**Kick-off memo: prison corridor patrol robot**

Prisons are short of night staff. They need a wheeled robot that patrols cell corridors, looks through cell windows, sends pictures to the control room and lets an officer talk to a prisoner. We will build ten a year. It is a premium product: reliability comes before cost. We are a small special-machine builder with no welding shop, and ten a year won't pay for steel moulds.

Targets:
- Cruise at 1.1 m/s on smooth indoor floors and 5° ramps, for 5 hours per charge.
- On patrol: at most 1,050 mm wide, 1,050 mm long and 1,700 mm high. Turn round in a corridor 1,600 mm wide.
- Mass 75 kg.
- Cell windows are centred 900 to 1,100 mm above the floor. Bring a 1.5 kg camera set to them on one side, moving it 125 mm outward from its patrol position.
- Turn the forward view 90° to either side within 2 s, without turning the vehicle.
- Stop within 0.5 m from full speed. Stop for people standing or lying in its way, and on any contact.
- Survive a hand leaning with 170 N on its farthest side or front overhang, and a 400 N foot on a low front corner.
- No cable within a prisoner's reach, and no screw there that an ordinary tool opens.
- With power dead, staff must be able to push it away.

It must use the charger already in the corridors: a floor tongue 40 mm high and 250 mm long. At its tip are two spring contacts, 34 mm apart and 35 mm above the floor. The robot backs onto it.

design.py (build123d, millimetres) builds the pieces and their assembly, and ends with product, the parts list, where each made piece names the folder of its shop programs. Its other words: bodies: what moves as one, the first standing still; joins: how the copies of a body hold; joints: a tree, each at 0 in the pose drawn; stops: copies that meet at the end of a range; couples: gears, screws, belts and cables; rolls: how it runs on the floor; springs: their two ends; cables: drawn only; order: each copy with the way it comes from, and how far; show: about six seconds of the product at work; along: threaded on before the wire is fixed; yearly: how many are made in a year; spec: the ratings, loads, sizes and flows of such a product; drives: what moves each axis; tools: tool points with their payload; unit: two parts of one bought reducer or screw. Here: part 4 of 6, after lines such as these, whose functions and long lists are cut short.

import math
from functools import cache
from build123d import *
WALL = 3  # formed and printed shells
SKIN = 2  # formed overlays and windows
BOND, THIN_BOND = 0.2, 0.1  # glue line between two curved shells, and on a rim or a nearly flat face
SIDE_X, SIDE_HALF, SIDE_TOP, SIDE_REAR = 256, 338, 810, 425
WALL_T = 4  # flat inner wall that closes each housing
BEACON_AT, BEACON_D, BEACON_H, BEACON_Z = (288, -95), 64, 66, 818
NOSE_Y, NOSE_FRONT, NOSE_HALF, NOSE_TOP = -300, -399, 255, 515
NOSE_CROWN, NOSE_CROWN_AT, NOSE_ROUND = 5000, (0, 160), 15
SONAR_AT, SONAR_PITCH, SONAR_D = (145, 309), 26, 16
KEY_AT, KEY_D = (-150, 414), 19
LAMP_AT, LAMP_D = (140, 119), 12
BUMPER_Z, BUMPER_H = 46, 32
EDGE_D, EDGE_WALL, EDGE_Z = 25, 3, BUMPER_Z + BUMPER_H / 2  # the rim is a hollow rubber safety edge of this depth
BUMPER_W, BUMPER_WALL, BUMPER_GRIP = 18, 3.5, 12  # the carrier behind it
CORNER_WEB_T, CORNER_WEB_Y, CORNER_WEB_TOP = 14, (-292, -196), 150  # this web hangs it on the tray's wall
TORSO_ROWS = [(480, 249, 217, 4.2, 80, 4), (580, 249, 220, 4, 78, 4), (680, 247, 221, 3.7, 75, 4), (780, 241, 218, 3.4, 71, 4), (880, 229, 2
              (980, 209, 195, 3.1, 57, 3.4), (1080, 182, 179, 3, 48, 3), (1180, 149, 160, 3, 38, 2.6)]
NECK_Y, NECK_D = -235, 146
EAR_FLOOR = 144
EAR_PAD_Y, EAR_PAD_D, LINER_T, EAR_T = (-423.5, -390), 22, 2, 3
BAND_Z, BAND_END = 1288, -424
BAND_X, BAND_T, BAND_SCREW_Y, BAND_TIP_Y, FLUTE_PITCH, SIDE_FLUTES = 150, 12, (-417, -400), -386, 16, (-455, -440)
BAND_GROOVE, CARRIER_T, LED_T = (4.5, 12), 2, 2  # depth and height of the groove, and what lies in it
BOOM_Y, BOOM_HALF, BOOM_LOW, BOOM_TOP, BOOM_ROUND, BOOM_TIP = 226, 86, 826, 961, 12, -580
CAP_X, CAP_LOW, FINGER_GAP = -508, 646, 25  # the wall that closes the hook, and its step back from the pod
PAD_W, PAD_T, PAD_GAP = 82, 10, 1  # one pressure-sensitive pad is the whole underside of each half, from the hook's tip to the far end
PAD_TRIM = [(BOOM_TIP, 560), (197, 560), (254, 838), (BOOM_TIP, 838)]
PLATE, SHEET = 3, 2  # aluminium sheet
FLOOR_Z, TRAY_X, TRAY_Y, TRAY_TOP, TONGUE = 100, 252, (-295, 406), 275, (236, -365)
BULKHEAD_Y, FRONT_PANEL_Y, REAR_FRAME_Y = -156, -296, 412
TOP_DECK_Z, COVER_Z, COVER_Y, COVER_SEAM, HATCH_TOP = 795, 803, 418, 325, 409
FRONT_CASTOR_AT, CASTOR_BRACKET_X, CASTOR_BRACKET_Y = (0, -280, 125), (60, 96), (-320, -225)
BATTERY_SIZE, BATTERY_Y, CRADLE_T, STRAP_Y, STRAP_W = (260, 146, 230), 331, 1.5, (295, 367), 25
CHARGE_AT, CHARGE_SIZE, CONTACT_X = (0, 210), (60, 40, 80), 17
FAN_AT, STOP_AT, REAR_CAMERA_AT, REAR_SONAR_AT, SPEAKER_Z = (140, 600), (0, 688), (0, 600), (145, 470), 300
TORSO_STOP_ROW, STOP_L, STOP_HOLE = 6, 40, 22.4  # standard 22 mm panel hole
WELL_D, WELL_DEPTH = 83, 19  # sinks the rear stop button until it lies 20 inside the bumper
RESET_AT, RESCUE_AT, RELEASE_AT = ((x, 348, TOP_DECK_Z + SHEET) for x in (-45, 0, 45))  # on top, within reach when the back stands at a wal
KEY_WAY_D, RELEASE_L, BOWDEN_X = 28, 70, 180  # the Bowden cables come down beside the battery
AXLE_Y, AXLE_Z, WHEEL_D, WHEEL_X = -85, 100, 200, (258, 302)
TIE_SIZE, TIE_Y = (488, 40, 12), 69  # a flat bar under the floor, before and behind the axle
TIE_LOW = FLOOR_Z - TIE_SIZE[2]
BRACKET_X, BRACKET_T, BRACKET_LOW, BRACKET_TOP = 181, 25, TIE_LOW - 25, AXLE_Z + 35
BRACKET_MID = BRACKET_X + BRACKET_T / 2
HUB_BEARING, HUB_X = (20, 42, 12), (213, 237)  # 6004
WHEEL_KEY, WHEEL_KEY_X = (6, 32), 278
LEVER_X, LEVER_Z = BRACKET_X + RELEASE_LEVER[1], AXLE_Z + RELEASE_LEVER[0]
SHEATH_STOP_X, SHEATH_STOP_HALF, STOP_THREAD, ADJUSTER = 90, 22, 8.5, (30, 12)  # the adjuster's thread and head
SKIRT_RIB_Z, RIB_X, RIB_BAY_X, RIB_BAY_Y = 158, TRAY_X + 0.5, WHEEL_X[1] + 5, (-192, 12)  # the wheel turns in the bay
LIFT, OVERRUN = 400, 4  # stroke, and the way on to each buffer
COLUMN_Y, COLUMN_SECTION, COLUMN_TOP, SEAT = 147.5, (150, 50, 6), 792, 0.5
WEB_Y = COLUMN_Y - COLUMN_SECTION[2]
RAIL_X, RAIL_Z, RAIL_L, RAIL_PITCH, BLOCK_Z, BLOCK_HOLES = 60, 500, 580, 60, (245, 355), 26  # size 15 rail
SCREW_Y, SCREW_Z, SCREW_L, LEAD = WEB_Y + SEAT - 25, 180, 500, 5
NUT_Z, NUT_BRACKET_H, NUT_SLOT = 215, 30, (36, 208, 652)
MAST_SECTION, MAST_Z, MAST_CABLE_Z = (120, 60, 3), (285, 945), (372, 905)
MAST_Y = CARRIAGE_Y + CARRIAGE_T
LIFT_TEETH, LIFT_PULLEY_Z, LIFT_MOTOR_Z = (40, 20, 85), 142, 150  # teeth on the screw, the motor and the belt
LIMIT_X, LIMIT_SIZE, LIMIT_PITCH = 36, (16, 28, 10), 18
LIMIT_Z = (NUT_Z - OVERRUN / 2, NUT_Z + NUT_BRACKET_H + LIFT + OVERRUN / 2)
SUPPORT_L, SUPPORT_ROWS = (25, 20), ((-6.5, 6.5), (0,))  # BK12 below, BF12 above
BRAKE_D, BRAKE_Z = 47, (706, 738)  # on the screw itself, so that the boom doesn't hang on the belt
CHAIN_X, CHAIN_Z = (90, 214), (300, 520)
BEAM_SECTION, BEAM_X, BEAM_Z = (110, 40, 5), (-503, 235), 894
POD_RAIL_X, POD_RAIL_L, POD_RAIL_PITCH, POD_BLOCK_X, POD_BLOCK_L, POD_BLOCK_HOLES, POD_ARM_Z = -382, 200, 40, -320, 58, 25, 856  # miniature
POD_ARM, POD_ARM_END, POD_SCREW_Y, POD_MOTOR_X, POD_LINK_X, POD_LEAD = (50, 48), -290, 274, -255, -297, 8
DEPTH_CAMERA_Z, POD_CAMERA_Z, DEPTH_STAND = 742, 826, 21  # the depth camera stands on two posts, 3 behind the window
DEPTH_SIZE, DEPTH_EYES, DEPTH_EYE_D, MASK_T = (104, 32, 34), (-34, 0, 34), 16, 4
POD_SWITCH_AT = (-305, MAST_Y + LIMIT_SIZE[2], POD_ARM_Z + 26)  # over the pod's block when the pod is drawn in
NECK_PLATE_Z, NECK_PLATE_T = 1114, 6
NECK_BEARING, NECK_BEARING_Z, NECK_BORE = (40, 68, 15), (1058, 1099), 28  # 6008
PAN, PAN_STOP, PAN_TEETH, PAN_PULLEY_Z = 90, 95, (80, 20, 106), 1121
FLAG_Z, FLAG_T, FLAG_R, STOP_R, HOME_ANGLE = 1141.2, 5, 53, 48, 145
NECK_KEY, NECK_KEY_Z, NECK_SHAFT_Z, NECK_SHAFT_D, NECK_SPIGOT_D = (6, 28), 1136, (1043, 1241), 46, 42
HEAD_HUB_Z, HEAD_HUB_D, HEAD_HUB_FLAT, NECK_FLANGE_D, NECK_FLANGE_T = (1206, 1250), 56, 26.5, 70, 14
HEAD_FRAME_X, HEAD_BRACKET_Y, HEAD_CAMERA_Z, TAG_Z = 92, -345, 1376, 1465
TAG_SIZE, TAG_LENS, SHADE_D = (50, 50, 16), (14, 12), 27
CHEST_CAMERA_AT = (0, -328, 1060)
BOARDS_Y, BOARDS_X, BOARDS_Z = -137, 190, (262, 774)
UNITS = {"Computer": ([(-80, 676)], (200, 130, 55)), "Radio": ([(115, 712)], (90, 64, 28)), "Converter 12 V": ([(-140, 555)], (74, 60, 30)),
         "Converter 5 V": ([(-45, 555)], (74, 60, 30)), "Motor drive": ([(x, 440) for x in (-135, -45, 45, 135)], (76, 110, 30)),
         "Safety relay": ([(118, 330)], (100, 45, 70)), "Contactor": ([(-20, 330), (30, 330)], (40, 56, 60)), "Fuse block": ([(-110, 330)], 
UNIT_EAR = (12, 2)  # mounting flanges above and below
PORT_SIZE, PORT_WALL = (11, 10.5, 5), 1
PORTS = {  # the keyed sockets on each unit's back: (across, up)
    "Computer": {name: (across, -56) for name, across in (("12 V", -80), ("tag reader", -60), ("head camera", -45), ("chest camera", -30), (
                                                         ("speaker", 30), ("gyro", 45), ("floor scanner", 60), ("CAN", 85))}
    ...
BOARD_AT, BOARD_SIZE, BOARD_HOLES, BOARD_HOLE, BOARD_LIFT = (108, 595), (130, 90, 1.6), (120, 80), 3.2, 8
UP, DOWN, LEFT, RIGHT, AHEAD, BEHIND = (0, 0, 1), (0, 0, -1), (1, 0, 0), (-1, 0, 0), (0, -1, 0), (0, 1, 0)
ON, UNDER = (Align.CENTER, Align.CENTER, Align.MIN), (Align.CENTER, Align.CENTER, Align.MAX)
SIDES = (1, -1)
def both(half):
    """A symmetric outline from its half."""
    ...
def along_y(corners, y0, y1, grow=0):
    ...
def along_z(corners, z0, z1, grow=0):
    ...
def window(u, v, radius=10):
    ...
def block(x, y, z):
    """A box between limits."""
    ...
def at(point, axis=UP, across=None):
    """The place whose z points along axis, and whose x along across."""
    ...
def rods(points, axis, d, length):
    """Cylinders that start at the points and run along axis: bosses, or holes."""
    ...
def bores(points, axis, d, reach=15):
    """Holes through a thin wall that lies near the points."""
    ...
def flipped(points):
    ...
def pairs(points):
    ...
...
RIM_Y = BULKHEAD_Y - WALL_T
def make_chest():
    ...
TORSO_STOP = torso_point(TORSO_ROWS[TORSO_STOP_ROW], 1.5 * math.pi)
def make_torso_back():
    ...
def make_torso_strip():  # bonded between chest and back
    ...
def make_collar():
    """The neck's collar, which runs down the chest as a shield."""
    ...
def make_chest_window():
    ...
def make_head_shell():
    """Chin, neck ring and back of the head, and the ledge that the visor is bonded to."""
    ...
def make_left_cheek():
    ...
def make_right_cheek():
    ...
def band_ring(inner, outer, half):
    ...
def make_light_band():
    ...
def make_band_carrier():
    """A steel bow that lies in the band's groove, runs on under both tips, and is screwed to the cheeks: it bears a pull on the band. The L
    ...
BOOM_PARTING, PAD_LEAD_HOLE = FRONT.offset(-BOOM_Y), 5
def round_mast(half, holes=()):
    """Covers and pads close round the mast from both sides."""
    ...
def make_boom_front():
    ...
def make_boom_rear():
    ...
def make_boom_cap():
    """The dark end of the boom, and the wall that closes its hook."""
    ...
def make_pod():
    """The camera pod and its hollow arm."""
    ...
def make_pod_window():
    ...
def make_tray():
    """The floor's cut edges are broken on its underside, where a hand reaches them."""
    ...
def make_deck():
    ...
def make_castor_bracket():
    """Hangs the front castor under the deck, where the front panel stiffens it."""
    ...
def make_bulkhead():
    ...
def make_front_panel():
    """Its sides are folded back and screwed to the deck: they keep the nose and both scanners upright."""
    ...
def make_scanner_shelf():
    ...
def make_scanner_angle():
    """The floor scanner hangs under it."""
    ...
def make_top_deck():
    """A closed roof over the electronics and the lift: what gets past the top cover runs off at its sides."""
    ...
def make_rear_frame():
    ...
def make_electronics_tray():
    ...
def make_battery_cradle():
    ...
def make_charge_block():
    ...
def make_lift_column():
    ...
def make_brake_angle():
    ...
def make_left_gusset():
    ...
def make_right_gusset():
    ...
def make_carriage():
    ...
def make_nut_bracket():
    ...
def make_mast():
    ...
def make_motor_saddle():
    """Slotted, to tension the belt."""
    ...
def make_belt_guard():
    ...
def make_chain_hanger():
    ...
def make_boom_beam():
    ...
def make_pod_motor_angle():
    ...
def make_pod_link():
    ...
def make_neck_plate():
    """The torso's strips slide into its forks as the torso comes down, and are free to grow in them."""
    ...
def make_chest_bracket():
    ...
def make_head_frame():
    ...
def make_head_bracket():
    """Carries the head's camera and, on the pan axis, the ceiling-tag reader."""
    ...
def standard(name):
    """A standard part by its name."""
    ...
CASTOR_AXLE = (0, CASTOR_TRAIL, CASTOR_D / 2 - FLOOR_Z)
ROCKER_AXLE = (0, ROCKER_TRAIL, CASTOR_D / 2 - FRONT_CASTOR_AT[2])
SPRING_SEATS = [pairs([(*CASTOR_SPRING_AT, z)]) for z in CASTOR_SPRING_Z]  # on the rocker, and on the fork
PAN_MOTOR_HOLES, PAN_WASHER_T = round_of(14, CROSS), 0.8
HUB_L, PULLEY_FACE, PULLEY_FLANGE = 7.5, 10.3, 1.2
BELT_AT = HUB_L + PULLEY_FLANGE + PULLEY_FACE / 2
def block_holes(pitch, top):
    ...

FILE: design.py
def make_ball_nut():
    with BuildPart() as nut:
        add(turned([(8, -10), (24, -10), (24, 0), (14, 0), (14, 40), (8, 40)]))
        add(block((-30, 30), (-20, 20), (-10, 40)), mode=Mode.INTERSECT)
        add(bores(round_of(19, CROSS), UP, CLEAR[5], 10), mode=Mode.SUBTRACT)
    return nut.part


def make_screw_support(bore, length, rows):
    """BK12 or BF12: centre height 25, holes 46 apart."""
    with BuildPart() as support:
        add(along_z(both([(30, 25), (30, -7.5), (17.5, -7.5), (17.5, -18, 2)]), -length / 2, length / 2))
        add(bores([(0, 0, 0)], UP, bore) + bores(pairs([(23, 9, z) for z in rows]), AHEAD, CLEAR[6], 20), mode=Mode.SUBTRACT)
    return support.part


def make_limit_switch():
    """It senses the nut's bracket through the middle of its long side."""
    with BuildPart() as switch:
        Box(*LIMIT_SIZE, align=UNDER)
        with GridLocations(1, LIMIT_PITCH, 1, 2):
            Hole(CLEAR[3] / 2)
    return switch.part


def make_chain_end():
    with BuildPart() as end:
        Box(54, 40, 5, align=ON)
        with Locations((0, -8, 0)):
            Box(30, 24, 46, align=ON)
        add(bores([(0, -8, 30)], AHEAD, 21) + bores(pairs([(21, 0, 0)]), UP, CLEAR[4]), mode=Mode.SUBTRACT)
    return end.part


def make_mast_brush():
    w, h, _ = MAST_SECTION
    with BuildPart() as brush:
        add(along_z(MAST_OPENING, 0, 5, 10))
        add(along_z(window((-w / 2, w / 2), (MAST_Y, MAST_Y + h), 0), 0, 6, 0.5), mode=Mode.SUBTRACT)  # the bristles touch the mast
    return brush.part


STEPPER_HOLES = block_holes(31, 0)


def make_pod_motor():
    with BuildPart() as motor:
        Box(42.3, 42.3, 62, align=UNDER)
        chamfer(motor.edges().filter_by(Axis.Z), 4)
        Cylinder(11, 2, align=ON)
        add(rods(STEPPER_HOLES, DOWN, 3, 4.5) + rods([(0, 0, 2)], DOWN, 8.1, 12), mode=Mode.SUBTRACT)
    return motor.part


def make_pod_screw():
    return turned([(0, -9.9), (4, -9.9), (4, 199), (3, 200), (0, 200)])

def make_pod_nut():
    with BuildPart() as nut:
        add(turned([(4, -10), (5.1, -10), (5.1, 0), (11, 0), (11, 3.5), (4, 3.5)]))
        add(bores([(0, s * 8, 0) for s in SIDES], UP, 3.5), mode=Mode.SUBTRACT)
    return nut.part


def make_case(size, holes, d):
    """A cased unit that stands on z = 0, tapped from below."""
    with BuildPart() as case:
        Box(*size, align=ON)
        fillet(case.edges().filter_by(Axis.Z), 3)
        add(rods(holes, UP, d, 2 * d), mode=Mode.SUBTRACT)
    return case.part


@cache
def make_port():
    """A socket's shroud; the plug's key runs in its slot."""
    w, h, high = PORT_SIZE
    with BuildPart() as port:
        Box(w, h, high, align=ON)
        Box(w - 2 * PORT_WALL, h - 2 * PORT_WALL, high, align=ON, mode=Mode.SUBTRACT)
        add(block((-1, 1), (0, h), (1, high)), mode=Mode.SUBTRACT)
    return port.part


def make_unit(name, fins=0):
    """A cased unit with two mounting flanges, and a keyed socket for each lead."""
    w, h, depth = UNITS[name][1]
    with BuildPart() as unit:
        Box(w, h, depth, align=ON)
        Box(w, h + 2 * UNIT_EAR[0], UNIT_EAR[1], align=ON)
        add(bores(UNIT_HOLES[name], UP, CLEAR[4]), mode=Mode.SUBTRACT)
        if fins:
            with Locations((0, 0, depth)):
                with GridLocations((w - 12) / fins, 1, fins, 1):
                    Box((w - 12) / fins / 2, h - 36, 10, mode=Mode.SUBTRACT)
        add([make_port().moved(Pos(across, -up, depth)) for across, up in PORTS[name].values()])
    return unit.part


CAMERA_HOLES, DEPTH_HOLES, SENSOR_HOLES, GYRO_HOLES = (pairs([(x, 0, 0)]) for x in (12, 22.5, 18, 15))


def make_camera():
    """Tapped at its back and at its front."""
    with BuildPart() as camera:
        add(make_case((32, 32, 22), CAMERA_HOLES, 3))
        add(turned([(0, 22), (7, 22), (7, 33), (5, 33), (5, 32), (0, 32.8)]))
        add(rods(moved(CAMERA_HOLES, UP, 22), DOWN, 3, 6), mode=Mode.SUBTRACT)
    return camera.part


def make_depth_camera():
    with BuildPart() as camera:
        add(make_case(DEPTH_SIZE, DEPTH_HOLES, 3))
        add(rods([(x, 0, DEPTH_SIZE[2]) for x in DEPTH_EYES], DOWN, DEPTH_EYE_D, 1.5), mode=Mode.SUBTRACT)
    return camera.part


def make_depth_mask():
    """Black foam between the depth camera and the window, which squeezes it by 1: no light passes from the projector to the imagers."""
    with BuildPart() as mask:
        with BuildSketch():
            RectangleRounded(*DEPTH_SIZE[:2], 3)
            with Locations(*[(x, 0) for x in DEPTH_EYES]):
                Circle(DEPTH_EYE_D / 2 + 2, mode=Mode.SUBTRACT)
        extrude(amount=MASK_T)
    return mask.part


def make_scanner():
    with BuildPart() as scanner:
        add(make_case((80, 80, 50), SCANNER_HOLES, 4))
        add(turned([(0, 50), (26, 50), (30, 86), (31, 86), (31, 95, 4), (0, 95)]))
    return scanner.part


def make_tag_reader():
    with BuildPart() as reader:
        add(make_case(TAG_SIZE, SENSOR_HOLES, 3))
        add(rods([(0, 0, TAG_SIZE[2])], UP, *TAG_LENS) + rods(round_of(18, range(0, 360, 45), (0, 0, TAG_SIZE[2])), UP, 5, 6))  # lens and infrared lamps
    return reader.part


def make_lens_shade():
    """A black foam ring between the tag reader's lens and its lamps. It presses on the visor, and is drawn 1 into it."""
    with BuildPart() as shade:
        add(make_ring(TAG_LENS[0] + 1, SHADE_D, 25).moved(Pos(0, NECK_Y, TAG_Z + TAG_SIZE[2])))
        add(head_body(SKIN - 1), mode=Mode.INTERSECT)
    return shade.part


BATTERY_PLUG = (BATTERY_SIZE[1] / 2 - 12, 16)  # toward the hatch, and high
GAUGE_X = -40  # the charge counter's socket, beside it


def make_battery():
    w, d, h = BATTERY_SIZE
    with BuildPart() as battery:
        add(block((-w / 2, w / 2), (-d / 2, d / 2), (5, h)))
        fillet(battery.edges().filter_by(Axis.Y), 6)
        add([block((s * 55, s * 85), (-d / 2, d / 2), (0, 5)) for s in SIDES])  # runners
        with Locations((0, BATTERY_PLUG[0], h)):  # a shrouded, keyed socket behind the hatch
            Box(40, 18, BATTERY_PLUG[1], align=ON)
        add(along_z([(-18, -7), (18, -7), (18, 3), (14, 7), (-18, 7)], 4, 20).moved(Pos(0, BATTERY_PLUG[0], h)), mode=Mode.SUBTRACT)
        add(make_port().moved(Pos(GAUGE_X, BATTERY_PLUG[0], h)))
    return battery.part


def make_strap():
    x, top = BATTERY_SIZE[0] / 2, CRADLE_TOP + BATTERY_SIZE[2]
    with BuildPart() as strap:
        add(along_y(both([(x + 1.2, top + 1.2, 7.2), (x + 1.2, 147.8)]), -STRAP_W / 2, STRAP_W / 2))
        add(along_y(both([(x, top, 6), (x, 100)]), -STRAP_W, STRAP_W), mode=Mode.SUBTRACT)
        for s in SIDES:  # each end passes through the cradle's slot and is sewn back
            add([block((s * x, s * (x + 4.7)), (-STRAP_W / 2, STRAP_W / 2), (147.8, 149)), block((s * (x + 3.5), s * (x + 4.7)), (-STRAP_W / 2, STRAP_W / 2), (147.8, 165))])
    return strap.part


FAN_HOLES, FAN_T, FINGER_WIRE = block_holes(71.5, 0), 25, 1.6


def make_fan():
    with BuildPart() as fan:
        add(along_z(window((-40, 40), (-40, 40), 4), 0, FAN_T))
        add(bores([(0, 0, 12)], UP, 76), mode=Mode.SUBTRACT)
        Cylinder(17, FAN_T - 1, align=ON)
        with Locations((0, 0, 12.5)):
            with PolarLocations(27, 7):
                Box(24, 22, 1.2, rotation=(40, 0, 0))
        add(rods(FAN_HOLES, UP, CLEAR[4], FAN_T), mode=Mode.SUBTRACT)
    return fan.part


def make_finger_guard():
    with BuildPart() as guard:
        with BuildSketch():
            for r in range(39, 10, -7):
                Circle(r + FINGER_WIRE / 2)
                Circle(r - FINGER_WIRE / 2, mode=Mode.SUBTRACT)
            with PolarLocations(0, 2, 45, 180):
                Rectangle(100, FINGER_WIRE)
            with Locations(*FAN_HOLES):
                Circle(4)
                Circle(CLEAR[4] / 2, mode=Mode.SUBTRACT)
        extrude(amount=FINGER_WIRE)
    return guard.part


def make_filter():
    with BuildPart() as pad:
        add(along_z(window((-39, 39), (-39, 39), 22), 0, 5.5))
        add(bores(FAN_HOLES, UP, 16), mode=Mode.SUBTRACT)
    return pad.part


def make_speaker():
    with BuildPart() as speaker:
        add(along_z(window((-33, 33), (-33, 33), 6), 0, 2))
        add(turned([(0, -30), (18, -30), (18, -16), (28, 0), (0, 0)]))
        add(turned([(0, -8), (10, -11), (27, 2), (0, 2)]), mode=Mode.SUBTRACT)
        add(bores(round_of(38, CROSS), UP, CLEAR[4]), mode=Mode.SUBTRACT)
    return speaker.part


def make_sonar():
    """A sender and a receiver on one board; their faces lie on z = 0."""
    with BuildPart() as sonar:
        add(rods(pairs([(SONAR_PITCH / 2, 0, 0)]), DOWN, SONAR_D, 13))
        add(block((-23, 23), (-10, 10), (-18, -13)))
        add(rods(pairs([(SONAR_PITCH / 2, 0, 0)]), DOWN, SONAR_D - 3, 1), mode=Mode.SUBTRACT)
    return sonar.part


def make_grommet():
    r = SONAR_D / 2
    return turned([(r - 0.25, 0), (r + 1.6, 0), (r + 1.6, -WALL - 0.2), (r + 3.5, -WALL - 0.2), (r + 3.5, -WALL - 2), (r - 0.25, -WALL - 2)])


def make_cable_bush(hole):
    r = hole / 2
    return turned([(r - 2.5, -7), (r + 0.25, -7), (r + 0.25, 0), (r + 2, 0), (r + 2, 1.5), (r - 2.5, 1.5)])


def make_key_switch():
    with BuildPart() as switch:
        add(turned([(0, -32), (KEY_D / 2, -32), (KEY_D / 2, 0), (11.5, 0), (10, 2.5), (0, 2.5)]))
        Box(2, 9, 12, mode=Mode.SUBTRACT)
    return switch.part


def make_reset_button():
    return turned([(0, -32), (KEY_D / 2, -32), (KEY_D / 2, 0), (11.5, 0), (10, 2), (7, 2), (7, 1.5), (0, 1.5)])


def make_brake_release():
    """Both sheaths seat in its lower end, beside the plug of its contacts."""
    with BuildPart() as release:
        add(turned([(0, -RELEASE_L), (11, -RELEASE_L), (11, 0), (14, 0), (14, 2), (11, 2), (11, 5, 1), (0, 5)]))
        Box(2, 9, 12, mode=Mode.SUBTRACT)
    return release.part


def make_head_coupling():
    """Plug and socket, mated."""
    return turned([(0, 0), (8, 0), (10, 6), (10, 27), (9, 27), (9, 29), (10, 29), (10, 50), (8, 56), (0, 56)])


def make_lamp():
    return turned([(0, -24), (LAMP_D / 2, -24), (LAMP_D / 2, 0), (8, 0), (8, 3, 1.4), (0, 3)])


def make_stop_button():
    return turned([(0, -STOP_L), (11, -STOP_L), (11, 0), (15, 0), (15, 5), (9, 5), (9, 10), (20, 10), (20, 21, 5), (0, 21)])


def make_beacon():
    """A fluted lens over its lamp."""
    r = BEACON_D / 2
    with BuildPart() as beacon:
        add(turned([(0, 0), (r, 0), (r - 1, BEACON_H, 6), (0, BEACON_H)]))
        add(rods(round_of(r + 0.6, range(0, 360, 30), (0, 0, 8)), UP, 5, BEACON_H - 16), mode=Mode.SUBTRACT)
        add(rods(BEACON_HOLES, UP, 4, 8), mode=Mode.SUBTRACT)
    return beacon.part


def make_led_strip():
    with BuildPart() as strip:
        add(band_ring(CARRIER_T + THIN_BOND, CARRIER_T + LED_T, 5))
        add(block((-200, 200), (-600, BAND_END - 2), (1200, 1400)), mode=Mode.INTERSECT)
    return strip.part


@cache
def boom_pad():
    """A flexible pad, as it lies on the front half."""
    return shell(boom_body, -PAD_T, PAD_T - THIN_BOND, along_y(PAD_TRIM, BOOM_Y - PAD_GAP - PAD_W, BOOM_Y - PAD_GAP))


def make_front_boom_edge():
    return round_mast(boom_pad())


def make_rear_boom_edge():
    return round_mast(mirrored(boom_pad(), BOOM_PARTING))


def make_rim_edge(half, way):
    """A hollow rubber profile with closed ends, as it lies round its carrier."""
    plan, end, h = bumper_plan(half, way), half[-1][1], BUMPER_H / 2
    reach = lambda short: block((-400, 400), (end + way * short, way * 500), (-h, h))
    with BuildPart() as edge:
        add(along_z(plan, -h, h))
        fillet(edge.edges().filter_by(Plane.XY), 7)
        add(along_z(plan, -h, h, THIN_BOND - EDGE_D), mode=Mode.SUBTRACT)
        add(reach(0), mode=Mode.INTERSECT)
        add((along_z(plan, EDGE_WALL - h, h - EDGE_WALL, -EDGE_WALL - 1) - along_z(plan, -h, h, EDGE_WALL - EDGE_D)) & reach(EDGE_WALL), mode=Mode.SUBTRACT)
        add(bores([(0, half[0][1] - way * EDGE_D, 0)], AHEAD, 4, 2 * EDGE_WALL), mode=Mode.SUBTRACT)  # its lead
    return edge.part


def make_torso_seal():
    """Lies on the top cover, and is drawn 1.5 into the torso's back, which it presses on."""
    z, (below, above) = COVER_Z + WALL, TORSO_ROWS[3:5]
    rows = [below, tuple(a + (b - a) * (z - below[0]) / (above[0] - below[0]) for a, b in zip(below, above)), above]
    with BuildPart() as seal:
        extrude(Face(torso_section(rows, 1, -10.5)), amount=4, dir=UP)
        extrude(Face(torso_section(rows, 1, 1.5)), amount=4, dir=UP, mode=Mode.SUBTRACT)
        add(block((-300, 300), (BULKHEAD_Y + 36, 0), (z, z + 4)), mode=Mode.INTERSECT)  # it ends at the flanks
    return seal.part


def make_rubber_mount():
    with BuildPart() as mount:
        add(turned([(0, -6), (2, -6), (2, 0), (7.5, 0), (7.5, 15), (2, 15), (2, 8), (0, 8)]))
    return mount.part


def make_stop_pin():
    return turned([(0, -6), (3, -6), (3, 0), (STOP_D / 2, 0), (STOP_D / 2, 28, 1), (0, 28)])


def make_home_sensor():
    """A slotted optical switch on its own post; the slot opens toward -x."""
    slot = FLAG_Z - NECK_PLATE_TOP
    with BuildPart() as sensor:
        add(block((-6, 6), (-6, 6), (0, slot + FLAG_T + 5)))
        add([block((-17, 0), (-3, 3), z) for z in ((slot - 5, slot - 1.5), (slot + FLAG_T + 1.5, slot + FLAG_T + 5))])
        add(rods([(0, 0, 0)], UP, 4, 9), mode=Mode.SUBTRACT)
    return sensor.part


def make_microphone():
    return turned([(0, -6), (4.85, -6), (4.85, 0), (6, 0), (6, 32), (0, 32)])


# ---- Where each copy sits: the left ones first

HERE = [Location()]


def spots(points, axis=UP, across=None):
    return [at(p, axis, across) for p in points]


def outward(points, way=1):
    """Places on the left side and on the right, their z pointing out of the robot, or into it."""
    return [at((s * x, y, z), (s * way, 0, 0), (0, s * way, 0)) for s in SIDES for x, y, z in points]


def shifted(places, *heights):
    return [place * Pos(0, 0, z) for place in places for z in heights]


def opposite(places, grip):
    """The far side of what the screws at these places clamp."""
    return [place * Rot(180, 0, 0) for place in shifted(places, -grip)]


def on_dome(points, inset):
    """Places square to the nose's face, over holes that are cut along y."""
    centre = Vector(NOSE_CROWN_AT[0], NOSE_FRONT + NOSE_CROWN, NOSE_CROWN_AT[1])
    middles = [Vector(x, dome_y(x, z, inset + WALL / 2), z) for x, z in points]
    normals = [(p - centre).normalized() for p in middles]
    return [at(p + n * WALL / 2, tuple(n), Vector(UP).cross(n)) for p, n in zip(middles, normals)]


def flat_sides(x, t):
    """A flat piece of thickness t on each side, its inner face at x."""
    return [Pos(x, 0, 0), Pos(-x - t, 0, 0)]


HUBS, FRONT_CASTOR = outward([(0, AXLE_Y, AXLE_Z)]), [Pos(FRONT_CASTOR_AT)]
NECK, LIFT_SCREW, LIFT_MOTOR = [Pos(0, NECK_Y, 0)], [Pos(0, SCREW_Y, 0)], [at((0, LIFT_MOTOR_Y, LIFT_MOTOR_Z), DOWN)]
PAN_MOTOR, POD_MOTOR = [Pos(PAN_MOTOR_X, NECK_Y, NECK_PLATE_Z)], [at((POD_MOTOR_X, POD_SCREW_Y, POD_ARM_Z), RIGHT)]
PANEL_FACE, BACK_Y, MOUNT_H = -WALL - THIN_BOND, COVER_Y + WALL, BOARDS_Y - BULKHEAD_Y - 2 * SHEET
SONARS = on_dome(pairs([SONAR_AT]), PANEL_FACE) + spots(pairs([(REAR_SONAR_AT[0], BACK_Y, REAR_SONAR_AT[1])]), BEHIND)
BUFFER_Z, BUFFER_H = (SCREW_Z, NUT_Z + 40 + LIFT + OVERRUN), NUT_Z - 10 - OVERRUN - SCREW_Z
COUPLING_Z, DEPTH_CAMERA = 1170, [at((CAP_X - 4 - DEPTH_STAND, BOOM_Y, DEPTH_CAMERA_Z), RIGHT, UP)]
STOP_WELL, ADJUSTER_X = [at((STOP_AT[0], BACK_Y, STOP_AT[1]), BEHIND)], SHEATH_STOP_X + ADJUSTER[0] / 2 + PLATE
TORSO_LEAN = torso_point(TORSO_ROWS[TORSO_STOP_ROW + 1], 1.5 * math.pi) - torso_point(TORSO_ROWS[TORSO_STOP_ROW - 1], 1.5 * math.pi)
STOP_BUTTONS = [*shifted(STOP_WELL, -WELL_DEPTH), at(TORSO_STOP, tuple(TORSO_LEAN.cross(Vector(LEFT)).normalized()))]

PLACES = dict.fromkeys((
    "Left housing", "Right housing", "Left panel", "Right panel", "Left slash", "Right slash", "Left beacon foot", "Right beacon foot", "Nose", "Lower panel", "Panel insert",
    "Left front bumper", "Right front bumper", "Left rear bumper", "Right rear bumper", "Top cover", "Rear cover", "Battery hatch", "Chest", "Torso back", "Collar", "Chest window",
    "Head shell", "Left cheek", "Right cheek", "Light band", "Band carrier", "LED strip", "Torso seal", "Castor bracket", "Brake angle", "Boom front", "Boom rear", "Boom cap", "Pod", "Pod window", "Tray", "Deck", "Bulkhead", "Front panel",
    "Scanner shelf", "Top deck", "Rear frame", "Electronics tray", "Battery cradle", "Charge block", "Contact cover", "Lift column", "Left gusset", "Right gusset", "Carriage", "Nut bracket", "Mast",
    "Belt guard", "Motor saddle", "Chain hanger", "Boom beam", "Pod motor angle", "Pod link", "Neck plate", "Chest bracket", "Head frame", "Head bracket",
    "Scanner angle", "Scanner hood", "Lens shade", "Front boom edge", "Rear boom edge"), HERE) | {
    # Shells
    "Inner wall": flat_sides(TRAY_X, WALL_T),
    "Skirt rib": [Pos(0, 0, SKIRT_RIB_Z) * Rot(0, turn, 0) for turn in (0, 180)],
    "Nose strip": [Pos(0, NOSE_Y + WALL_T / 2, 0) * Rot(0, 0, turn) for turn in (0, 180)],
    "Torso strip": [Pos(0, RIM_Y + WALL_T / 2, 0) * Rot(0, 0, turn) for turn in (0, 180)],
    "Side boss": outward([(SIDE_X, y, z) for _, y, z in SIDE_SCREWS + BOBBIN_SCREWS]),
    "Lower bobbin": outward(BOBBIN_SCREWS[:1]), "Upper bobbin": outward(BOBBIN_SCREWS[1:]),
    "Nose boss": spots([(x, NOSE_Y, z) for x, _, z in NOSE_SCREWS], AHEAD),
    "Torso boss": spots([(x, RIM_Y, z) for x, _, z in TORSO_SCREWS], AHEAD),
    "Left flank": [FLANK_PLACE.inverse()], "Left belly": [FLANK_PLACE.inverse()], "Right flank": [FLANK_PLACE], "Right belly": [FLANK_PLACE],
    "Visor": [VISOR_PLANE.location],
    "Ear liner": flat_sides(EAR_FLOOR, LINER_T), **dict.fromkeys(("Upper ear", "Lower ear", "Ear rib"), flat_sides(EAR_FLOOR + LINER_T, EAR_T)),
    "Band tip": [Pos(s * (BAND_X + BAND_T / 2), 0, BAND_Z) * Rot(0, 90 - 90 * s, 0) for s in SIDES],
    "Red beacon": [Pos(*BEACON_AT, BEACON_Z)], "Blue beacon": spots(flipped([(*BEACON_AT, BEACON_Z)]), UP, RIGHT),
    "Mast brush": [Pos(0, 0, TOP_DECK_Z + SHEET)], "Stop well": STOP_WELL,
    # Base
    "Castor plate": spots(CASTORS), "Castor fork": spots(CASTORS), "Castor wheel": [place * at(CASTOR_AXLE, LEFT) for place in spots(CASTORS)],
    "Front castor plate": [at(FRONT_CASTOR_AT, UP, BEHIND)], "Front castor fork": FRONT_CASTOR, "Front castor rocker": FRONT_CASTOR,
    "Front castor wheel": [FRONT_CASTOR[0] * at(ROCKER_AXLE, LEFT)], "Castor spring": spots(moved(SPRING_SEATS[0], FRONT_CASTOR_AT, 1)),
    "Cross beam": [at((PLATE - TRAY_X, *CROSS_BEAM_SCREWS[0][1:]), LEFT)],
    "Torso post": spots(moved(POST_FEET, UP, PLATE)),
    "Charge contact": spots(pairs([(CONTACT_X, CONTACT_SCREWS[0][1], 0)])),
    "Battery": [Pos(0, BATTERY_Y, CRADLE_TOP)], "Strap": [Pos(0, y, 0) for y in STRAP_Y],
    # Wheel drives
    "Axle tie": [Pos(0, AXLE_Y + s * TIE_Y, TIE_LOW) * Rot(0, 0, 90 - 90 * s) for s in SIDES], "Wheel bracket": spots(pairs([(BRACKET_MID, AXLE_Y, 0)])),
    "Wheel motor": shifted(HUBS, BRACKET_X), "Wheel motor shaft": shifted(HUBS, BRACKET_X), "Hub housing": HUBS, "Axle": HUBS, "Wheel": HUBS,
    "Hub outer ring": shifted(HUBS, *HUB_X), "Hub inner ring": shifted(HUBS, *HUB_X), "Hub circlip": shifted(HUBS, HUB_X[1] + HUB_BEARING[2]),
    "Hub outer spacer": shifted(HUBS, HUB_X[0] + HUB_BEARING[2]), "Hub inner spacer": shifted(HUBS, HUB_X[0] + HUB_BEARING[2]),
    "Wheel key": [place * Pos(HUB_BEARING[0] / 2 - 3.5, 0, WHEEL_KEY_X) for place in HUBS],
    "Sheath stop": [Pos(0, AXLE_Y, 0) * Rot(0, 0, turn) for turn in (0, 180)], "Adjuster": outward([(ADJUSTER_X, AXLE_Y, LEVER_Z)]),
    # Lift
    "Lift rail": spots(pairs([(RAIL_X, COLUMN_Y - SEAT, RAIL_Z)]), BEHIND, UP), "Lift block": spots(pairs([(RAIL_X, COLUMN_Y - SEAT, z) for z in BLOCK_Z]), BEHIND, UP),
    "Head angle": [Pos(0, ANGLE_SCREWS[0][1], 0) * Rot(0, 0, turn) for turn in (0, 180)],
    "Ball screw": shifted(LIFT_SCREW, SCREW_Z), "Ball nut": shifted(LIFT_SCREW, NUT_Z), "Screw lock nut": shifted(LIFT_SCREW, SCREW_Z - SUPPORT_L[0] - 8),
    "Fixed support": shifted(LIFT_SCREW, SUPPORT_Z[0]), "Floating support": shifted(LIFT_SCREW, SUPPORT_Z[1]), "Lift buffer": shifted(LIFT_SCREW, *BUFFER_Z),
    "Screw brake": shifted(LIFT_SCREW, BRAKE_Z[1]), "Screw brake hub": shifted(LIFT_SCREW, BRAKE_Z[0] + 2),
    "Lift motor": LIFT_MOTOR, "Lift motor shaft": LIFT_MOTOR, "Screw pulley": [at((0, SCREW_Y, LIFT_PULLEY_Z), DOWN)],
    "Motor pulley": [at((0, LIFT_MOTOR_Y, LIFT_PULLEY_Z), DOWN), Pos(PAN_MOTOR_X, NECK_Y, PAN_PULLEY_Z)],
    "Lift belt": [at((0, SCREW_Y, LIFT_PULLEY_Z - BELT_AT), UP, AHEAD)], "Limit switch": spots([(LIMIT_X, WEB_Y - LIMIT_SIZE[2], z) for z in LIMIT_Z], AHEAD),
    "Mast bush": [at(p, way) for p, way in zip(MAST_BUSHES, (LEFT, RIGHT))],
    "Chain end": [at((MAST_SECTION[0] / 2, CHAIN_Y, CHAIN_Z[0] + 20), LEFT), at((CHAIN_X[1], CHAIN_Y - 30, CHAIN_Z[1] + 20), BEHIND, RIGHT)],
    # Boom
    "Boom boss": spots([(x, BEAM_Y, z) for x, _, z in BOOM_BOSS_SCREWS], AHEAD), "Hook boss": spots([HOOK_BOSS_AT], AHEAD), "Boom post": spots(BOOM_POSTS, BEHIND),
    "Pod rail": [at((POD_RAIL_X, MAST_Y, POD_ARM_Z), BEHIND)], "Pod block": [at((POD_BLOCK_X, MAST_Y, POD_ARM_Z), BEHIND)],
    "Pod switch": [at(POD_SWITCH_AT, BEHIND, UP)], "Pod motor": POD_MOTOR, "Pod screw": POD_MOTOR, "Pod nut": [at((POD_LINK_X - PLATE, POD_SCREW_Y, POD_ARM_Z), RIGHT)],
    # Neck
    "Neck housing": NECK, "Neck shaft": NECK, "Head hub": NECK, "Head coupling": shifted(NECK, COUPLING_Z), "Neck outer ring": shifted(NECK, *NECK_BEARING_Z), "Neck inner ring": shifted(NECK, *NECK_BEARING_Z),
    **dict.fromkeys(("Neck spacer", "Neck inner spacer"), shifted(NECK, NECK_BEARING_Z[0] + NECK_BEARING[2])),
    "Neck lock nut": shifted(NECK, NECK_BEARING_Z[0] - 14), "Neck pulley": shifted(NECK, PAN_PULLEY_Z),
    "Pan flag": shifted(NECK, FLAG_Z), "Neck key": [Pos(NECK_BEARING[0] / 2 - 3.5, NECK_Y, NECK_KEY_Z)], "Pan belt": shifted(NECK, PAN_PULLEY_Z + BELT_AT),
    "Pan motor": PAN_MOTOR, "Pan motor shaft": PAN_MOTOR, "Stop pin": spots(STOP_PINS), "Cable bush": spots(CABLE_BUSHES),
    "Pan motor washer": spots(PAN_MOTOR_SCREWS), "Neck bush": [at((0, NECK_Y, NECK_SHAFT_Z[0]), DOWN), Pos(0, NECK_Y, HEAD_HUB_Z[1] + 2.5)],
    "Home sensor": spots(moved(HOME_SCREWS, UP, NECK_PLATE_T), UP, round_of(1, [HOME_ANGLE])[0]),
    # Electrics
    **{name: spots([(x, BOARDS_Y, z) for x, z in where], BEHIND) for name, (where, _) in UNITS.items()},
    "Controller": [at((BOARD_AT[0], BOARDS_Y + BOARD_LIFT, BOARD_AT[1]), BEHIND, RIGHT)],
    "Rubber mount": spots(moved(MOUNT_SCREWS, AHEAD, SHEET + MOUNT_H), BEHIND),
    "Camera": [at((0, HEAD_BRACKET_Y, HEAD_CAMERA_Z), AHEAD), at(CHEST_CAMERA_AT, AHEAD), at((0, REAR_FRAME_Y - SHEET - 22, REAR_CAMERA_AT[1]), BEHIND),
               at((CAP_X - 4, BOOM_Y, POD_CAMERA_Z), RIGHT)],
    "Depth camera": DEPTH_CAMERA, "Depth mask": shifted(DEPTH_CAMERA, DEPTH_SIZE[2]), "Scanner": [SCANNER, FLOOR_SCANNER], "Tag reader": [Pos(0, NECK_Y, TAG_Z)], "Gyro": [Pos(GYRO_AT)],
    "Speaker": [at((0, FRONT_PANEL_Y, SPEAKER_Z), AHEAD)], "Microphone": spots(pairs([MIC_AT]), AHEAD),
    "Fan": spots(pairs([(FAN_AT[0], REAR_FRAME_Y - SHEET, FAN_AT[1])]), AHEAD), "Filter": spots(pairs([(FAN_AT[0], REAR_FRAME_Y, FAN_AT[1])]), BEHIND),
    "Finger guard": spots(pairs([(FAN_AT[0], REAR_FRAME_Y - SHEET - FAN_T, FAN_AT[1])]), AHEAD),
    "Sonar": SONARS, "Grommet": [place * Pos(s * SONAR_PITCH / 2, 0, 0) for place in SONARS for s in SIDES],
    "Key switch": shifted(on_dome([KEY_AT], PANEL_FACE), 0.05), "Key switch nut": opposite(on_dome([KEY_AT], PANEL_FACE), WALL),
    "Lamp": on_dome(pairs([LAMP_AT]), 0), "Lamp nut": opposite(on_dome(pairs([LAMP_AT]), 0), WALL - 0.03),
    "Stop button": STOP_BUTTONS[:1] + shifted(STOP_BUTTONS[1:], 0.07), "Stop button nut": opposite(STOP_BUTTONS, WALL),
    "Reset button": spots([RESET_AT]), "Rescue key": spots([RESCUE_AT]), "Panel nut": opposite(spots([RESET_AT, RESCUE_AT]), SHEET),
    "Brake release": spots([RELEASE_AT]), "Release nut": opposite(spots([RELEASE_AT]), SHEET),
    **dict.fromkeys(("Front edge", "Rear edge"), [Pos(0, 0, EDGE_Z)])}

CAP, BUTTON = "ISO4762", "ISO7380"
SCREWS = {  # name: (head, size, places)
    "Castor bolt": (BUTTON, "M8x20", spots(CASTOR_BOLTS, DOWN)),
    "Front castor bolt": (BUTTON, "M8x20", spots(FRONT_CASTOR_BOLTS, DOWN)),
    "Castor bracket screw": (BUTTON, "M5x10", spots(CASTOR_BRACKET_SCREWS)),
    "Tie screw": (CAP, "M5x20", spots(TIE_SCREWS, DOWN)),
    "Wheel bracket screw": (CAP, "M8x35", spots(BRACKET_SCREWS, DOWN)),
    "Hub screw": (CAP, "M5x45", outward(HUB_SCREWS)),
    "Deck screw": (BUTTON, "M5x10", outward(DECK_SCREWS)),
    "Bumper screw": (BUTTON, "M5x20", spots(BUMPER_SCREWS, DOWN)),
    "Corner screw": (BUTTON, "M5x20", outward(CORNER_SCREWS)),
    "Sheath stop screw": (CAP, "M4x10", spots(pairs(SHEATH_STOP_SCREWS))),
    "Cross beam screw": (BUTTON, "M8x20", outward(CROSS_BEAM_SCREWS)),

    "Column screw": (CAP, "M6x14", spots(CROSS_SLOT_SCREWS, AHEAD)),
    "Cradle screw": (BUTTON, "M5x8", spots(CRADLE_SCREWS, DOWN)),
    "Charge block screw": (CAP, "M6x20", spots(CHARGE_SCREWS)),
    "Contact screw": (BUTTON, "M5x16", spots(CONTACT_SCREWS, BEHIND)),
    "Contact cover screw": (BUTTON, "M5x20", spots(CONTACT_COVER_SCREWS, DOWN)),
    "Gyro screw": (CAP, "M4x8", spots(GYRO_SCREWS, DOWN)),
    "Post foot screw": (BUTTON, "M8x20", spots(POST_FEET, DOWN)),
    "Post head screw": (BUTTON, "M8x20", spots(POST_HEADS)),
    "Post screw": (CAP, "M6x10", spots(POST_SLOT_SCREWS, BEHIND, LEFT)),
    "Bulkhead screw": (BUTTON, "M5x10", spots(BULKHEAD_SCREWS)),
    "Front panel screw": (BUTTON, "M5x10", spots(FRONT_PANEL_SCREWS)),
    "Speaker screw": (CAP, "M4x8", spots(SPEAKER_SCREWS, AHEAD)),
    "Shelf screw": (CAP, "M4x8", spots(SHELF_SCREWS, AHEAD)),
    "Scanner screw": (BUTTON, "M4x8", spots(SCANNER_SCREWS, tuple(-Plane(SCANNER).z_dir)) + spots(FLOOR_SCANNER_SCREWS)),
    "Scanner angle screw": (CAP, "M4x10", spots(SCANNER_ANGLE_SCREWS, AHEAD)),
    "Nose screw": (CAP, "M5x12", spots(NOSE_SCREWS, BEHIND)),
    "Torso screw": (CAP, "M5x12", spots(TORSO_SCREWS, BEHIND)),
    "Side screw": (CAP, "M5x12", outward(SIDE_SCREWS, -1)),
    "Bobbin screw": (BUTTON, "M5x16", outward(BOBBIN_SCREWS, -1)),
    "Top deck screw": (BUTTON, "M5x10", spots(TOP_DECK_SCREWS)),
    "Angle screw": (BUTTON, "M5x10", spots(HEAD_ANGLE_SCREWS)),
    "Hanger screw": (BUTTON, "M5x10", spots(HANGER_SCREWS)),
    "Rear frame screw": (BUTTON, "M5x10", outward(REAR_FRAME_SCREWS)),
    "Top cover screw": (BUTTON, "M4x8", spots(TOP_COVER_SCREWS)),
    "Rear cover screw": (BUTTON, "M4x8", spots(REAR_COVER_SCREWS[0]) + spots(REAR_COVER_SCREWS[1], BEHIND)),
    "Hatch screw": (BUTTON, "M4x8", spots(HATCH_SCREWS, BEHIND)),
    "Fan screw": (BUTTON, "M4x35", spots(FAN_SCREWS, BEHIND)),
    "Mount screw": (CAP, "M4x8", spots(MOUNT_SCREWS, BEHIND)),
    "Unit screw": (CAP, "M4x8", spots(UNIT_SCREWS, BEHIND)),
    "Board screw": (BUTTON, "M3x6", spots(BOARD_SCREWS, BEHIND)),
    "Camera screw": (BUTTON, "M3x6", spots(HEAD_CAMERA_SCREWS + CHEST_CAMERA_SCREWS + REAR_CAMERA_SCREWS, BEHIND) + spots(POD_CAMERA_SCREWS, LEFT)),
    "Rail screw": (CAP, "M4x16", spots(RAIL_SCREWS, BEHIND)),
    "Block screw": (CAP, "M4x10", spots(BLOCK_SCREWS, BEHIND)),
    "Support screw": (CAP, "M6x40", spots(SUPPORT_SCREWS, AHEAD)),
    "Brake screw": (CAP, "M3x8", spots(BRAKE_SCREWS)),
    "Brake angle screw": (CAP, "M4x8", spots(BRAKE_ANGLE_SCREWS, AHEAD)),
    "Ball nut screw": (CAP, "M5x25", spots(NUT_SCREWS, DOWN)),
    "Tongue screw": (CAP, "M6x25", spots(TONGUE_SCREWS, BEHIND)),
    "Mast screw": (CAP, "M6x12", spots(MAST_SCREWS, BEHIND)),
    "Limit screw": (CAP, "M3x16", spots(LIMIT_SCREWS, AHEAD)),
    "Gusset bolt": (BUTTON, "M8x20", outward(GUSSET_SCREWS)),
    "Gusset foot bolt": (BUTTON, "M8x20", spots(GUSSET_FEET, DOWN)),
    "Angle bolt": (BUTTON, "M8x20", outward(ANGLE_SCREWS)),
    "Lift motor screw": (CAP, "M5x12", spots(LIFT_MOTOR_SCREWS, DOWN)),
    "Saddle screw": (BUTTON, "M5x10", spots(SADDLE_SCREWS)),
    "Guard screw": (BUTTON, "M5x10", spots(GUARD_SCREWS)),
    "Chain bolt": (BUTTON, "M4x16", spots(CHAIN_SCREWS[0], LEFT)),
    "Chain screw": (BUTTON, "M4x12", spots(CHAIN_SCREWS[1], BEHIND)),
    "Beam screw": (CAP, "M6x12", spots(BEAM_SCREWS, BEHIND)),
    "Pod rail screw": (CAP, "M3x10", spots(POD_RAIL_SCREWS, BEHIND)),
    "Pod block screw": (CAP, "M3x8", spots(POD_BLOCK_SCREWS, BEHIND)),
    "Pod switch screw": (CAP, "M3x16", spots(POD_SWITCH_SCREWS, BEHIND)),
    "Link screw": (BUTTON, "M4x8", spots(POD_LINK_SCREWS, BEHIND)),
    "Pod nut screw": (CAP, "M3x8", spots(POD_NUT_SCREWS, RIGHT)),
    "Pod motor screw": (BUTTON, "M3x12", spots(POD_MOTOR_SCREWS, RIGHT)),
    "Pod angle screw": (CAP, "M5x12", spots(POD_ANGLE_SCREWS, AHEAD)),
    "Pod window screw": (BUTTON, "M3x8", spots(POD_WINDOW_SCREWS, RIGHT)),
    "Cap screw": (CAP, "M4x16", spots(CAP_SCREWS, BEHIND)),
    "Boom front screw": (BUTTON, "M4x12", spots(BOOM_BOSS_SCREWS, BEHIND)),
    "Boom post screw": (BUTTON, "M4x12", spots(moved(BOOM_POSTS, AHEAD, BEAM_SECTION[2]), AHEAD)),
    "Boom rear screw": (BUTTON, "M4x12", spots(BOOM_REAR_SCREWS, BEHIND)),
    "Neck screw": (CAP, "M5x14", spots(NECK_SCREWS, DOWN)),
    "Pan motor screw": (BUTTON, "M3x12", spots(moved(PAN_MOTOR_SCREWS, UP, PAN_WASHER_T))),
    "Home screw": (BUTTON, "M4x12", spots(HOME_SCREWS, DOWN)),
    "Collar screw": (CAP, "M4x70", spots(COLLAR_SCREWS)),
    "Chest bracket screw": (CAP, "M4x8", spots(CHEST_BRACKET_SCREWS)),
    "Flange screw": (CAP, "M5x12", spots(FLANGE_SCREWS)),
    "Head lock screw": (BUTTON, "M5x12", spots(HEAD_LOCK_SCREWS, BEHIND)),
    "Head shell screw": (CAP, "M4x10", spots(SHELL_SCREWS)),
    "Head bracket screw": (CAP, "M4x8", spots(HEAD_BRACKET_SCREWS)),
    "Tag screw": (BUTTON, "M3x6", spots(TAG_SCREWS, DOWN)),
    "Cheek screw": (CAP, "M4x55", outward(CHEEK_SCREWS)),
    "Ear screw": (BUTTON, "M4x12", outward(EAR_SCREWS)),
    "Band screw": (BUTTON, "M3x12", outward(BAND_SCREWS)),
    "Beacon screw": (BUTTON, "M4x8", spots(pairs(BEACON_SCREWS), DOWN))}
PLACES |= {name: places for name, (_, _, places) in SCREWS.items()}
SECURITY = ("Bumper screw", "Top cover screw", "Rear cover screw", "Hatch screw", "Pod window screw", "Boom rear screw", "Head lock screw", "Ear screw", "Band screw",
            "Camera screw",  # in the pod's back; the others can be reached from below
            "Castor bolt", "Front castor bolt", "Tie screw", "Wheel bracket screw", "Hub screw", "Corner screw", "Cross beam screw", "Cradle screw", "Contact screw", "Contact cover screw",
            "Post foot screw", "Gusset foot bolt", "Rear frame screw")


def under(name, grip):
    return opposite(PLACES[name], grip)


PRESSED = {  # name: (standard part, the pieces that it is pressed into, places)
    "Tray nut": ("CLINCH M5", ["Tray"], under("Saddle screw", 2 * PLATE) + under("Guard screw", SHEET + PLATE) + under("Tie screw", TIE_SIZE[2] + PLATE)
                 + under("Bumper screw", BUMPER_GRIP + PLATE) + under("Contact cover screw", BUMPER_GRIP + PLATE) + under("Corner screw", CORNER_WEB_T + PLATE)),
    "Tie dowel": ("ISO2338 6x16", ["Axle tie"], opposite(spots(TIE_DOWELS), -16)),
    "Castor bracket nut": ("CLINCH M5", ["Castor bracket"], under("Castor bracket screw", 2 * PLATE)),
    "Deck nut": ("CLINCH M5", ["Deck"], under("Deck screw", 2 * PLATE) + under("Bulkhead screw", SHEET + PLATE) + under("Front panel screw", SHEET + PLATE)),
    "Bulkhead nut": ("CLINCH M5", ["Bulkhead"], under("Top deck screw", 2 * SHEET)),
    "Mount nut": ("CLINCH M4", ["Bulkhead"], under("Rubber mount", SHEET)),
    "Front panel nut": ("CLINCH M4", ["Front panel"], under("Speaker screw", 2 * SHEET) + under("Shelf screw", 2 * SHEET) + under("Scanner angle screw", PLATE + SHEET)),
    "Unit nut": ("CLINCH M4", ["Electronics tray"], under("Unit screw", UNIT_EAR[1] + SHEET)),
    "Cradle nut": ("CLINCH M5", ["Battery cradle"], under("Cradle screw", PLATE + CRADLE_T)),
    "Rear frame nut": ("CLINCH M5", ["Rear frame"], under("Rear frame screw", PLATE + SHEET)),
    "Head angle nut": ("CLINCH M5", ["Head angle"], under("Angle screw", SHEET + PLATE)),
    "Hanger nut": ("CLINCH M5", ["Chain hanger"], under("Hanger screw", SHEET + PLATE)),
    "Chain nut": ("CLINCH M4", ["Chain hanger"], under("Chain screw", 5 + PLATE)),
    "Mast dowel": ("ISO2338 6x12", ["Carriage"], spots(MAST_DOWELS, BEHIND)),
    "Beam nut": ("CLINCH M6", ["Boom beam"], under("Beam screw", MAST_SECTION[2] + BEAM_SECTION[2])),
    "Beam dowel": ("ISO2338 6x10", ["Boom beam"], spots(BEAM_DOWELS, BEHIND)),
    "Head frame nut": ("CLINCH M4", ["Head frame"], under("Head bracket screw", SHEET + PLATE) + under("Cheek screw", CHEEK_SCREWS[0][0] - HEAD_FRAME_X + PLATE)),
    "Top standoff": ("STANDOFF M4x8", ["Top deck"], shifted(PLACES["Top cover screw"] + PLACES["Rear cover screw"][:2], -WALL - 8)),
    "Rear standoff": ("STANDOFF M4x8", ["Rear frame"], shifted(PLACES["Hatch screw"] + PLACES["Rear cover screw"][2:], -WALL - 8)),
    "Board standoff": ("STANDOFF M3x10", ["Electronics tray"], shifted(PLACES["Board screw"], -BOARD_SIZE[2] - 10)),
    "Side insert": ("INSERT M5x10", ["Side boss"], under("Side boss", BOSS_SPIGOT)),
    "Nose insert": ("INSERT M5x10", ["Nose boss"], under("Nose boss", BOSS_SPIGOT)),
    "Torso insert": ("INSERT M5x10", ["Torso boss"], under("Torso boss", BOSS_SPIGOT)),
    "Boom insert": ("INSERT M4x8", ["Boom boss"], under("Boom boss", 0)),
    "Hook insert": ("INSERT M4x8", ["Hook boss"], under("Hook boss", 0)),
    "Pod window insert": ("INSERT M3x6", ["Pod"], shifted(PLACES["Pod window screw"], -SKIN)),
    "Pod insert": ("INSERT M4x6", ["Pod"], shifted(PLACES["Link screw"], -PLATE)),
    "Head insert": ("INSERT M4x8", ["Head shell"], shifted(PLACES["Head shell screw"], -PLATE)),
    "Ear insert": ("INSERT M4x8", ["Left cheek", "Right cheek"], shifted(PLACES["Ear screw"], -EAR_GRIP)),
    "Band insert": ("INSERT M3x6", ["Left cheek", "Right cheek"], shifted(PLACES["Band screw"], -BAND_T / 2))}

LOOSE = {  # name: (standard part, places)
    "Castor nut": ("ISO10511 M8", under("Castor bolt", 2.5 + PLATE)),
    "Front castor nut": ("ISO10511 M8", under("Front castor bolt", 2.5 + PLATE)),
    "Gusset nut": ("ISO10511 M8", under("Gusset bolt", PLATE + COLUMN_SECTION[2])),
    "Gusset foot nut": ("ISO10511 M8", under("Gusset foot bolt", 2 * PLATE)),
    "Angle nut": ("ISO10511 M8", under("Angle bolt", PLATE + COLUMN_SECTION[2])),
    "Chain bolt nut": ("ISO10511 M4", under("Chain bolt", 5 + MAST_SECTION[2])),
    "Fan nut": ("ISO10511 M4", under("Fan screw", SHEET + FAN_T + FINGER_WIRE)),
    "Adjuster nut": ("ISO4032 M6", outward([(SHEATH_STOP_X, AXLE_Y, LEVER_Z)], -1)),
    "Wheel washer": ("ISO7089 M16", shifted(HUBS, WHEEL_X[1])),
    "Wheel nut": ("ISO10511 M16x1.5", shifted(HUBS, WHEEL_X[1] + 3)),
    "Screw pulley grub": ("ISO4026 M3x6", [place * at((10, 0, HUB_L / 2), LEFT) for place in PLACES["Screw pulley"]]),
    "Motor pulley grub": ("ISO4026 M3x4", [place * at((7, 0, HUB_L / 2), LEFT) for place in PLACES["Motor pulley"]])}

STANDARD = {name: f"{head} {size}" + " pin-hex security" * (name in SECURITY) for name, (head, size, _) in SCREWS.items()} | {name: row[0] for name, row in (PRESSED | LOOSE).items()}
PLACES |= {name: row[-1] for name, row in (PRESSED | LOOSE).items()}
PLACES |= {"Column slot nut": [place * Rot(0, 0, 90) for place in shifted(PLACES["Column screw"], -COLUMN_SECTION[2] - 2.2)],
           "Post slot nut": shifted(PLACES["Post screw"], -SHEET - 2.2)}


def fitted(name, piece=None):
    """Every copy of a piece, in its place."""
    return [place * (standard(STANDARD[name]) if piece is None else piece) for place in PLACES[name]]


if __name__ == "__main__":
    assembly = Compound(children=[
        *fitted("Tray", make_tray()),  # Tray
        *fitted("Left housing", make_left_housing()),  # Left housing
        *fitted("Right housing", make_right_housing()),  # Right housing
        *fitted("Left panel", make_left_panel()),  # Left panel
        *fitted("Right panel", make_right_panel()),  # Right panel
        *fitted("Left slash", make_left_slash()),  # Left slash
        *fitted("Right slash", make_right_slash()),  # Right slash
        *fitted("Left beacon foot", make_left_beacon_foot()),  # Left beacon foot
        *fitted("Right beacon foot", make_right_beacon_foot()),  # Right beacon foot
        *fitted("Nose", make_nose()),  # Nose
        *fitted("Lower panel", make_lower_panel()),  # Lower panel
        *fitted("Panel insert", make_panel_insert()),  # Panel insert
        *fitted("Left front bumper", make_left_front_bumper()),  # Left front bumper
        *fitted("Right front bumper", make_right_front_bumper()),  # Right front bumper
        *fitted("Left rear bumper", make_left_rear_bumper()),  # Left rear bumper
        *fitted("Right rear bumper", make_right_rear_bumper()),  # Right rear bumper
        *fitted("Top cover", make_top_cover()),  # Top cover
        *fitted("Rear cover", make_rear_cover()),  # Rear cover
        *fitted("Stop well", make_stop_well()),  # Stop well
        *fitted("Battery hatch", make_battery_hatch()),  # Battery hatch
        *fitted("Chest", make_chest()),  # Chest
        *fitted("Torso back", make_torso_back()),  # Torso back
        *fitted("Torso seal", make_torso_seal()),  # Torso seal
        *fitted("Collar", make_collar()),  # Collar
        *fitted("Chest window", make_chest_window()),  # Chest window
        *fitted("Head shell", make_head_shell()),  # Head shell
        *fitted("Left cheek", make_left_cheek()),  # Left cheek
        *fitted("Right cheek", make_right_cheek()),  # Right cheek
        *fitted("Light band", make_light_band()),  # Light band
        *fitted("Band carrier", make_band_carrier()),  # Band carrier
        *fitted("LED strip", make_led_strip()),  # LED strip
        *fitted("Boom front", make_boom_front()),  # Boom front
        *fitted("Boom rear", make_boom_rear()),  # Boom rear
        *fitted("Boom cap", make_boom_cap()),  # Boom cap
        *fitted("Pod", make_pod()),  # Pod
        *fitted("Pod window", make_pod_window()),  # Pod window
        *fitted("Deck", make_deck()),  # Deck
        *fitted("Castor bracket", make_castor_bracket()),  # Castor bracket
        *fitted("Bulkhead", make_bulkhead()),  # Bulkhead
        *fitted("Front panel", make_front_panel()),  # Front panel
        *fitted("Scanner shelf", make_scanner_shelf()),  # Scanner shelf
        *fitted("Scanner angle", make_scanner_angle()),  # Scanner angle
        *fitted("Scanner hood", make_scanner_hood()),  # Scanner hood
        *fitted("Top deck", make_top_deck()),  # Top deck
        *fitted("Rear frame", make_rear_frame()),  # Rear frame
        *fitted("Electronics tray", make_electronics_tray()),  # Electronics tray
        *fitted("Battery cradle", make_battery_cradle()),  # Battery cradle
        *fitted("Charge block", make_charge_block()),  # Charge block
        *fitted("Lift column", make_lift_column()),  # Lift column
        *fitted("Brake angle", make_brake_angle()),  # Brake angle
        *fitted("Left gusset", make_left_gusset()),  # Left gusset
        *fitted("Right gusset", make_right_gusset()),  # Right gusset
        *fitted("Carriage", make_carriage()),  # Carriage
        *fitted("Nut bracket", make_nut_bracket()),  # Nut bracket
        *fitted("Mast", make_mast()),  # Mast
        *fitted("Belt guard", make_belt_guard()),  # Belt guard
        *fitted("Motor saddle", make_motor_saddle()),  # Motor saddle
        *fitted("Chain hanger", make_chain_hanger()),  # Chain hanger
        *fitted("Boom beam", make_boom_beam()),  # Boom beam
        *fitted("Pod motor angle", make_pod_motor_angle()),  # Pod motor angle
        *fitted("Pod link", make_pod_link()),  # Pod link
        *fitted("Neck plate", make_neck_plate()),  # Neck plate
        *fitted("Chest bracket", make_chest_bracket()),  # Chest bracket
        *fitted("Head frame", make_head_frame()),  # Head frame
        *fitted("Head bracket", make_head_bracket()),  # Head bracket
        *fitted("Inner wall", make_inner_wall()),  # Inner wall
        *fitted("Skirt rib", make_skirt_rib()),  # Skirt rib
        *fitted("Nose strip", make_nose_strip()),  # Nose strip
        *fitted("Torso strip", make_torso_strip()),  # Torso strip
        *fitted("Side boss", make_boss()),  # Side boss
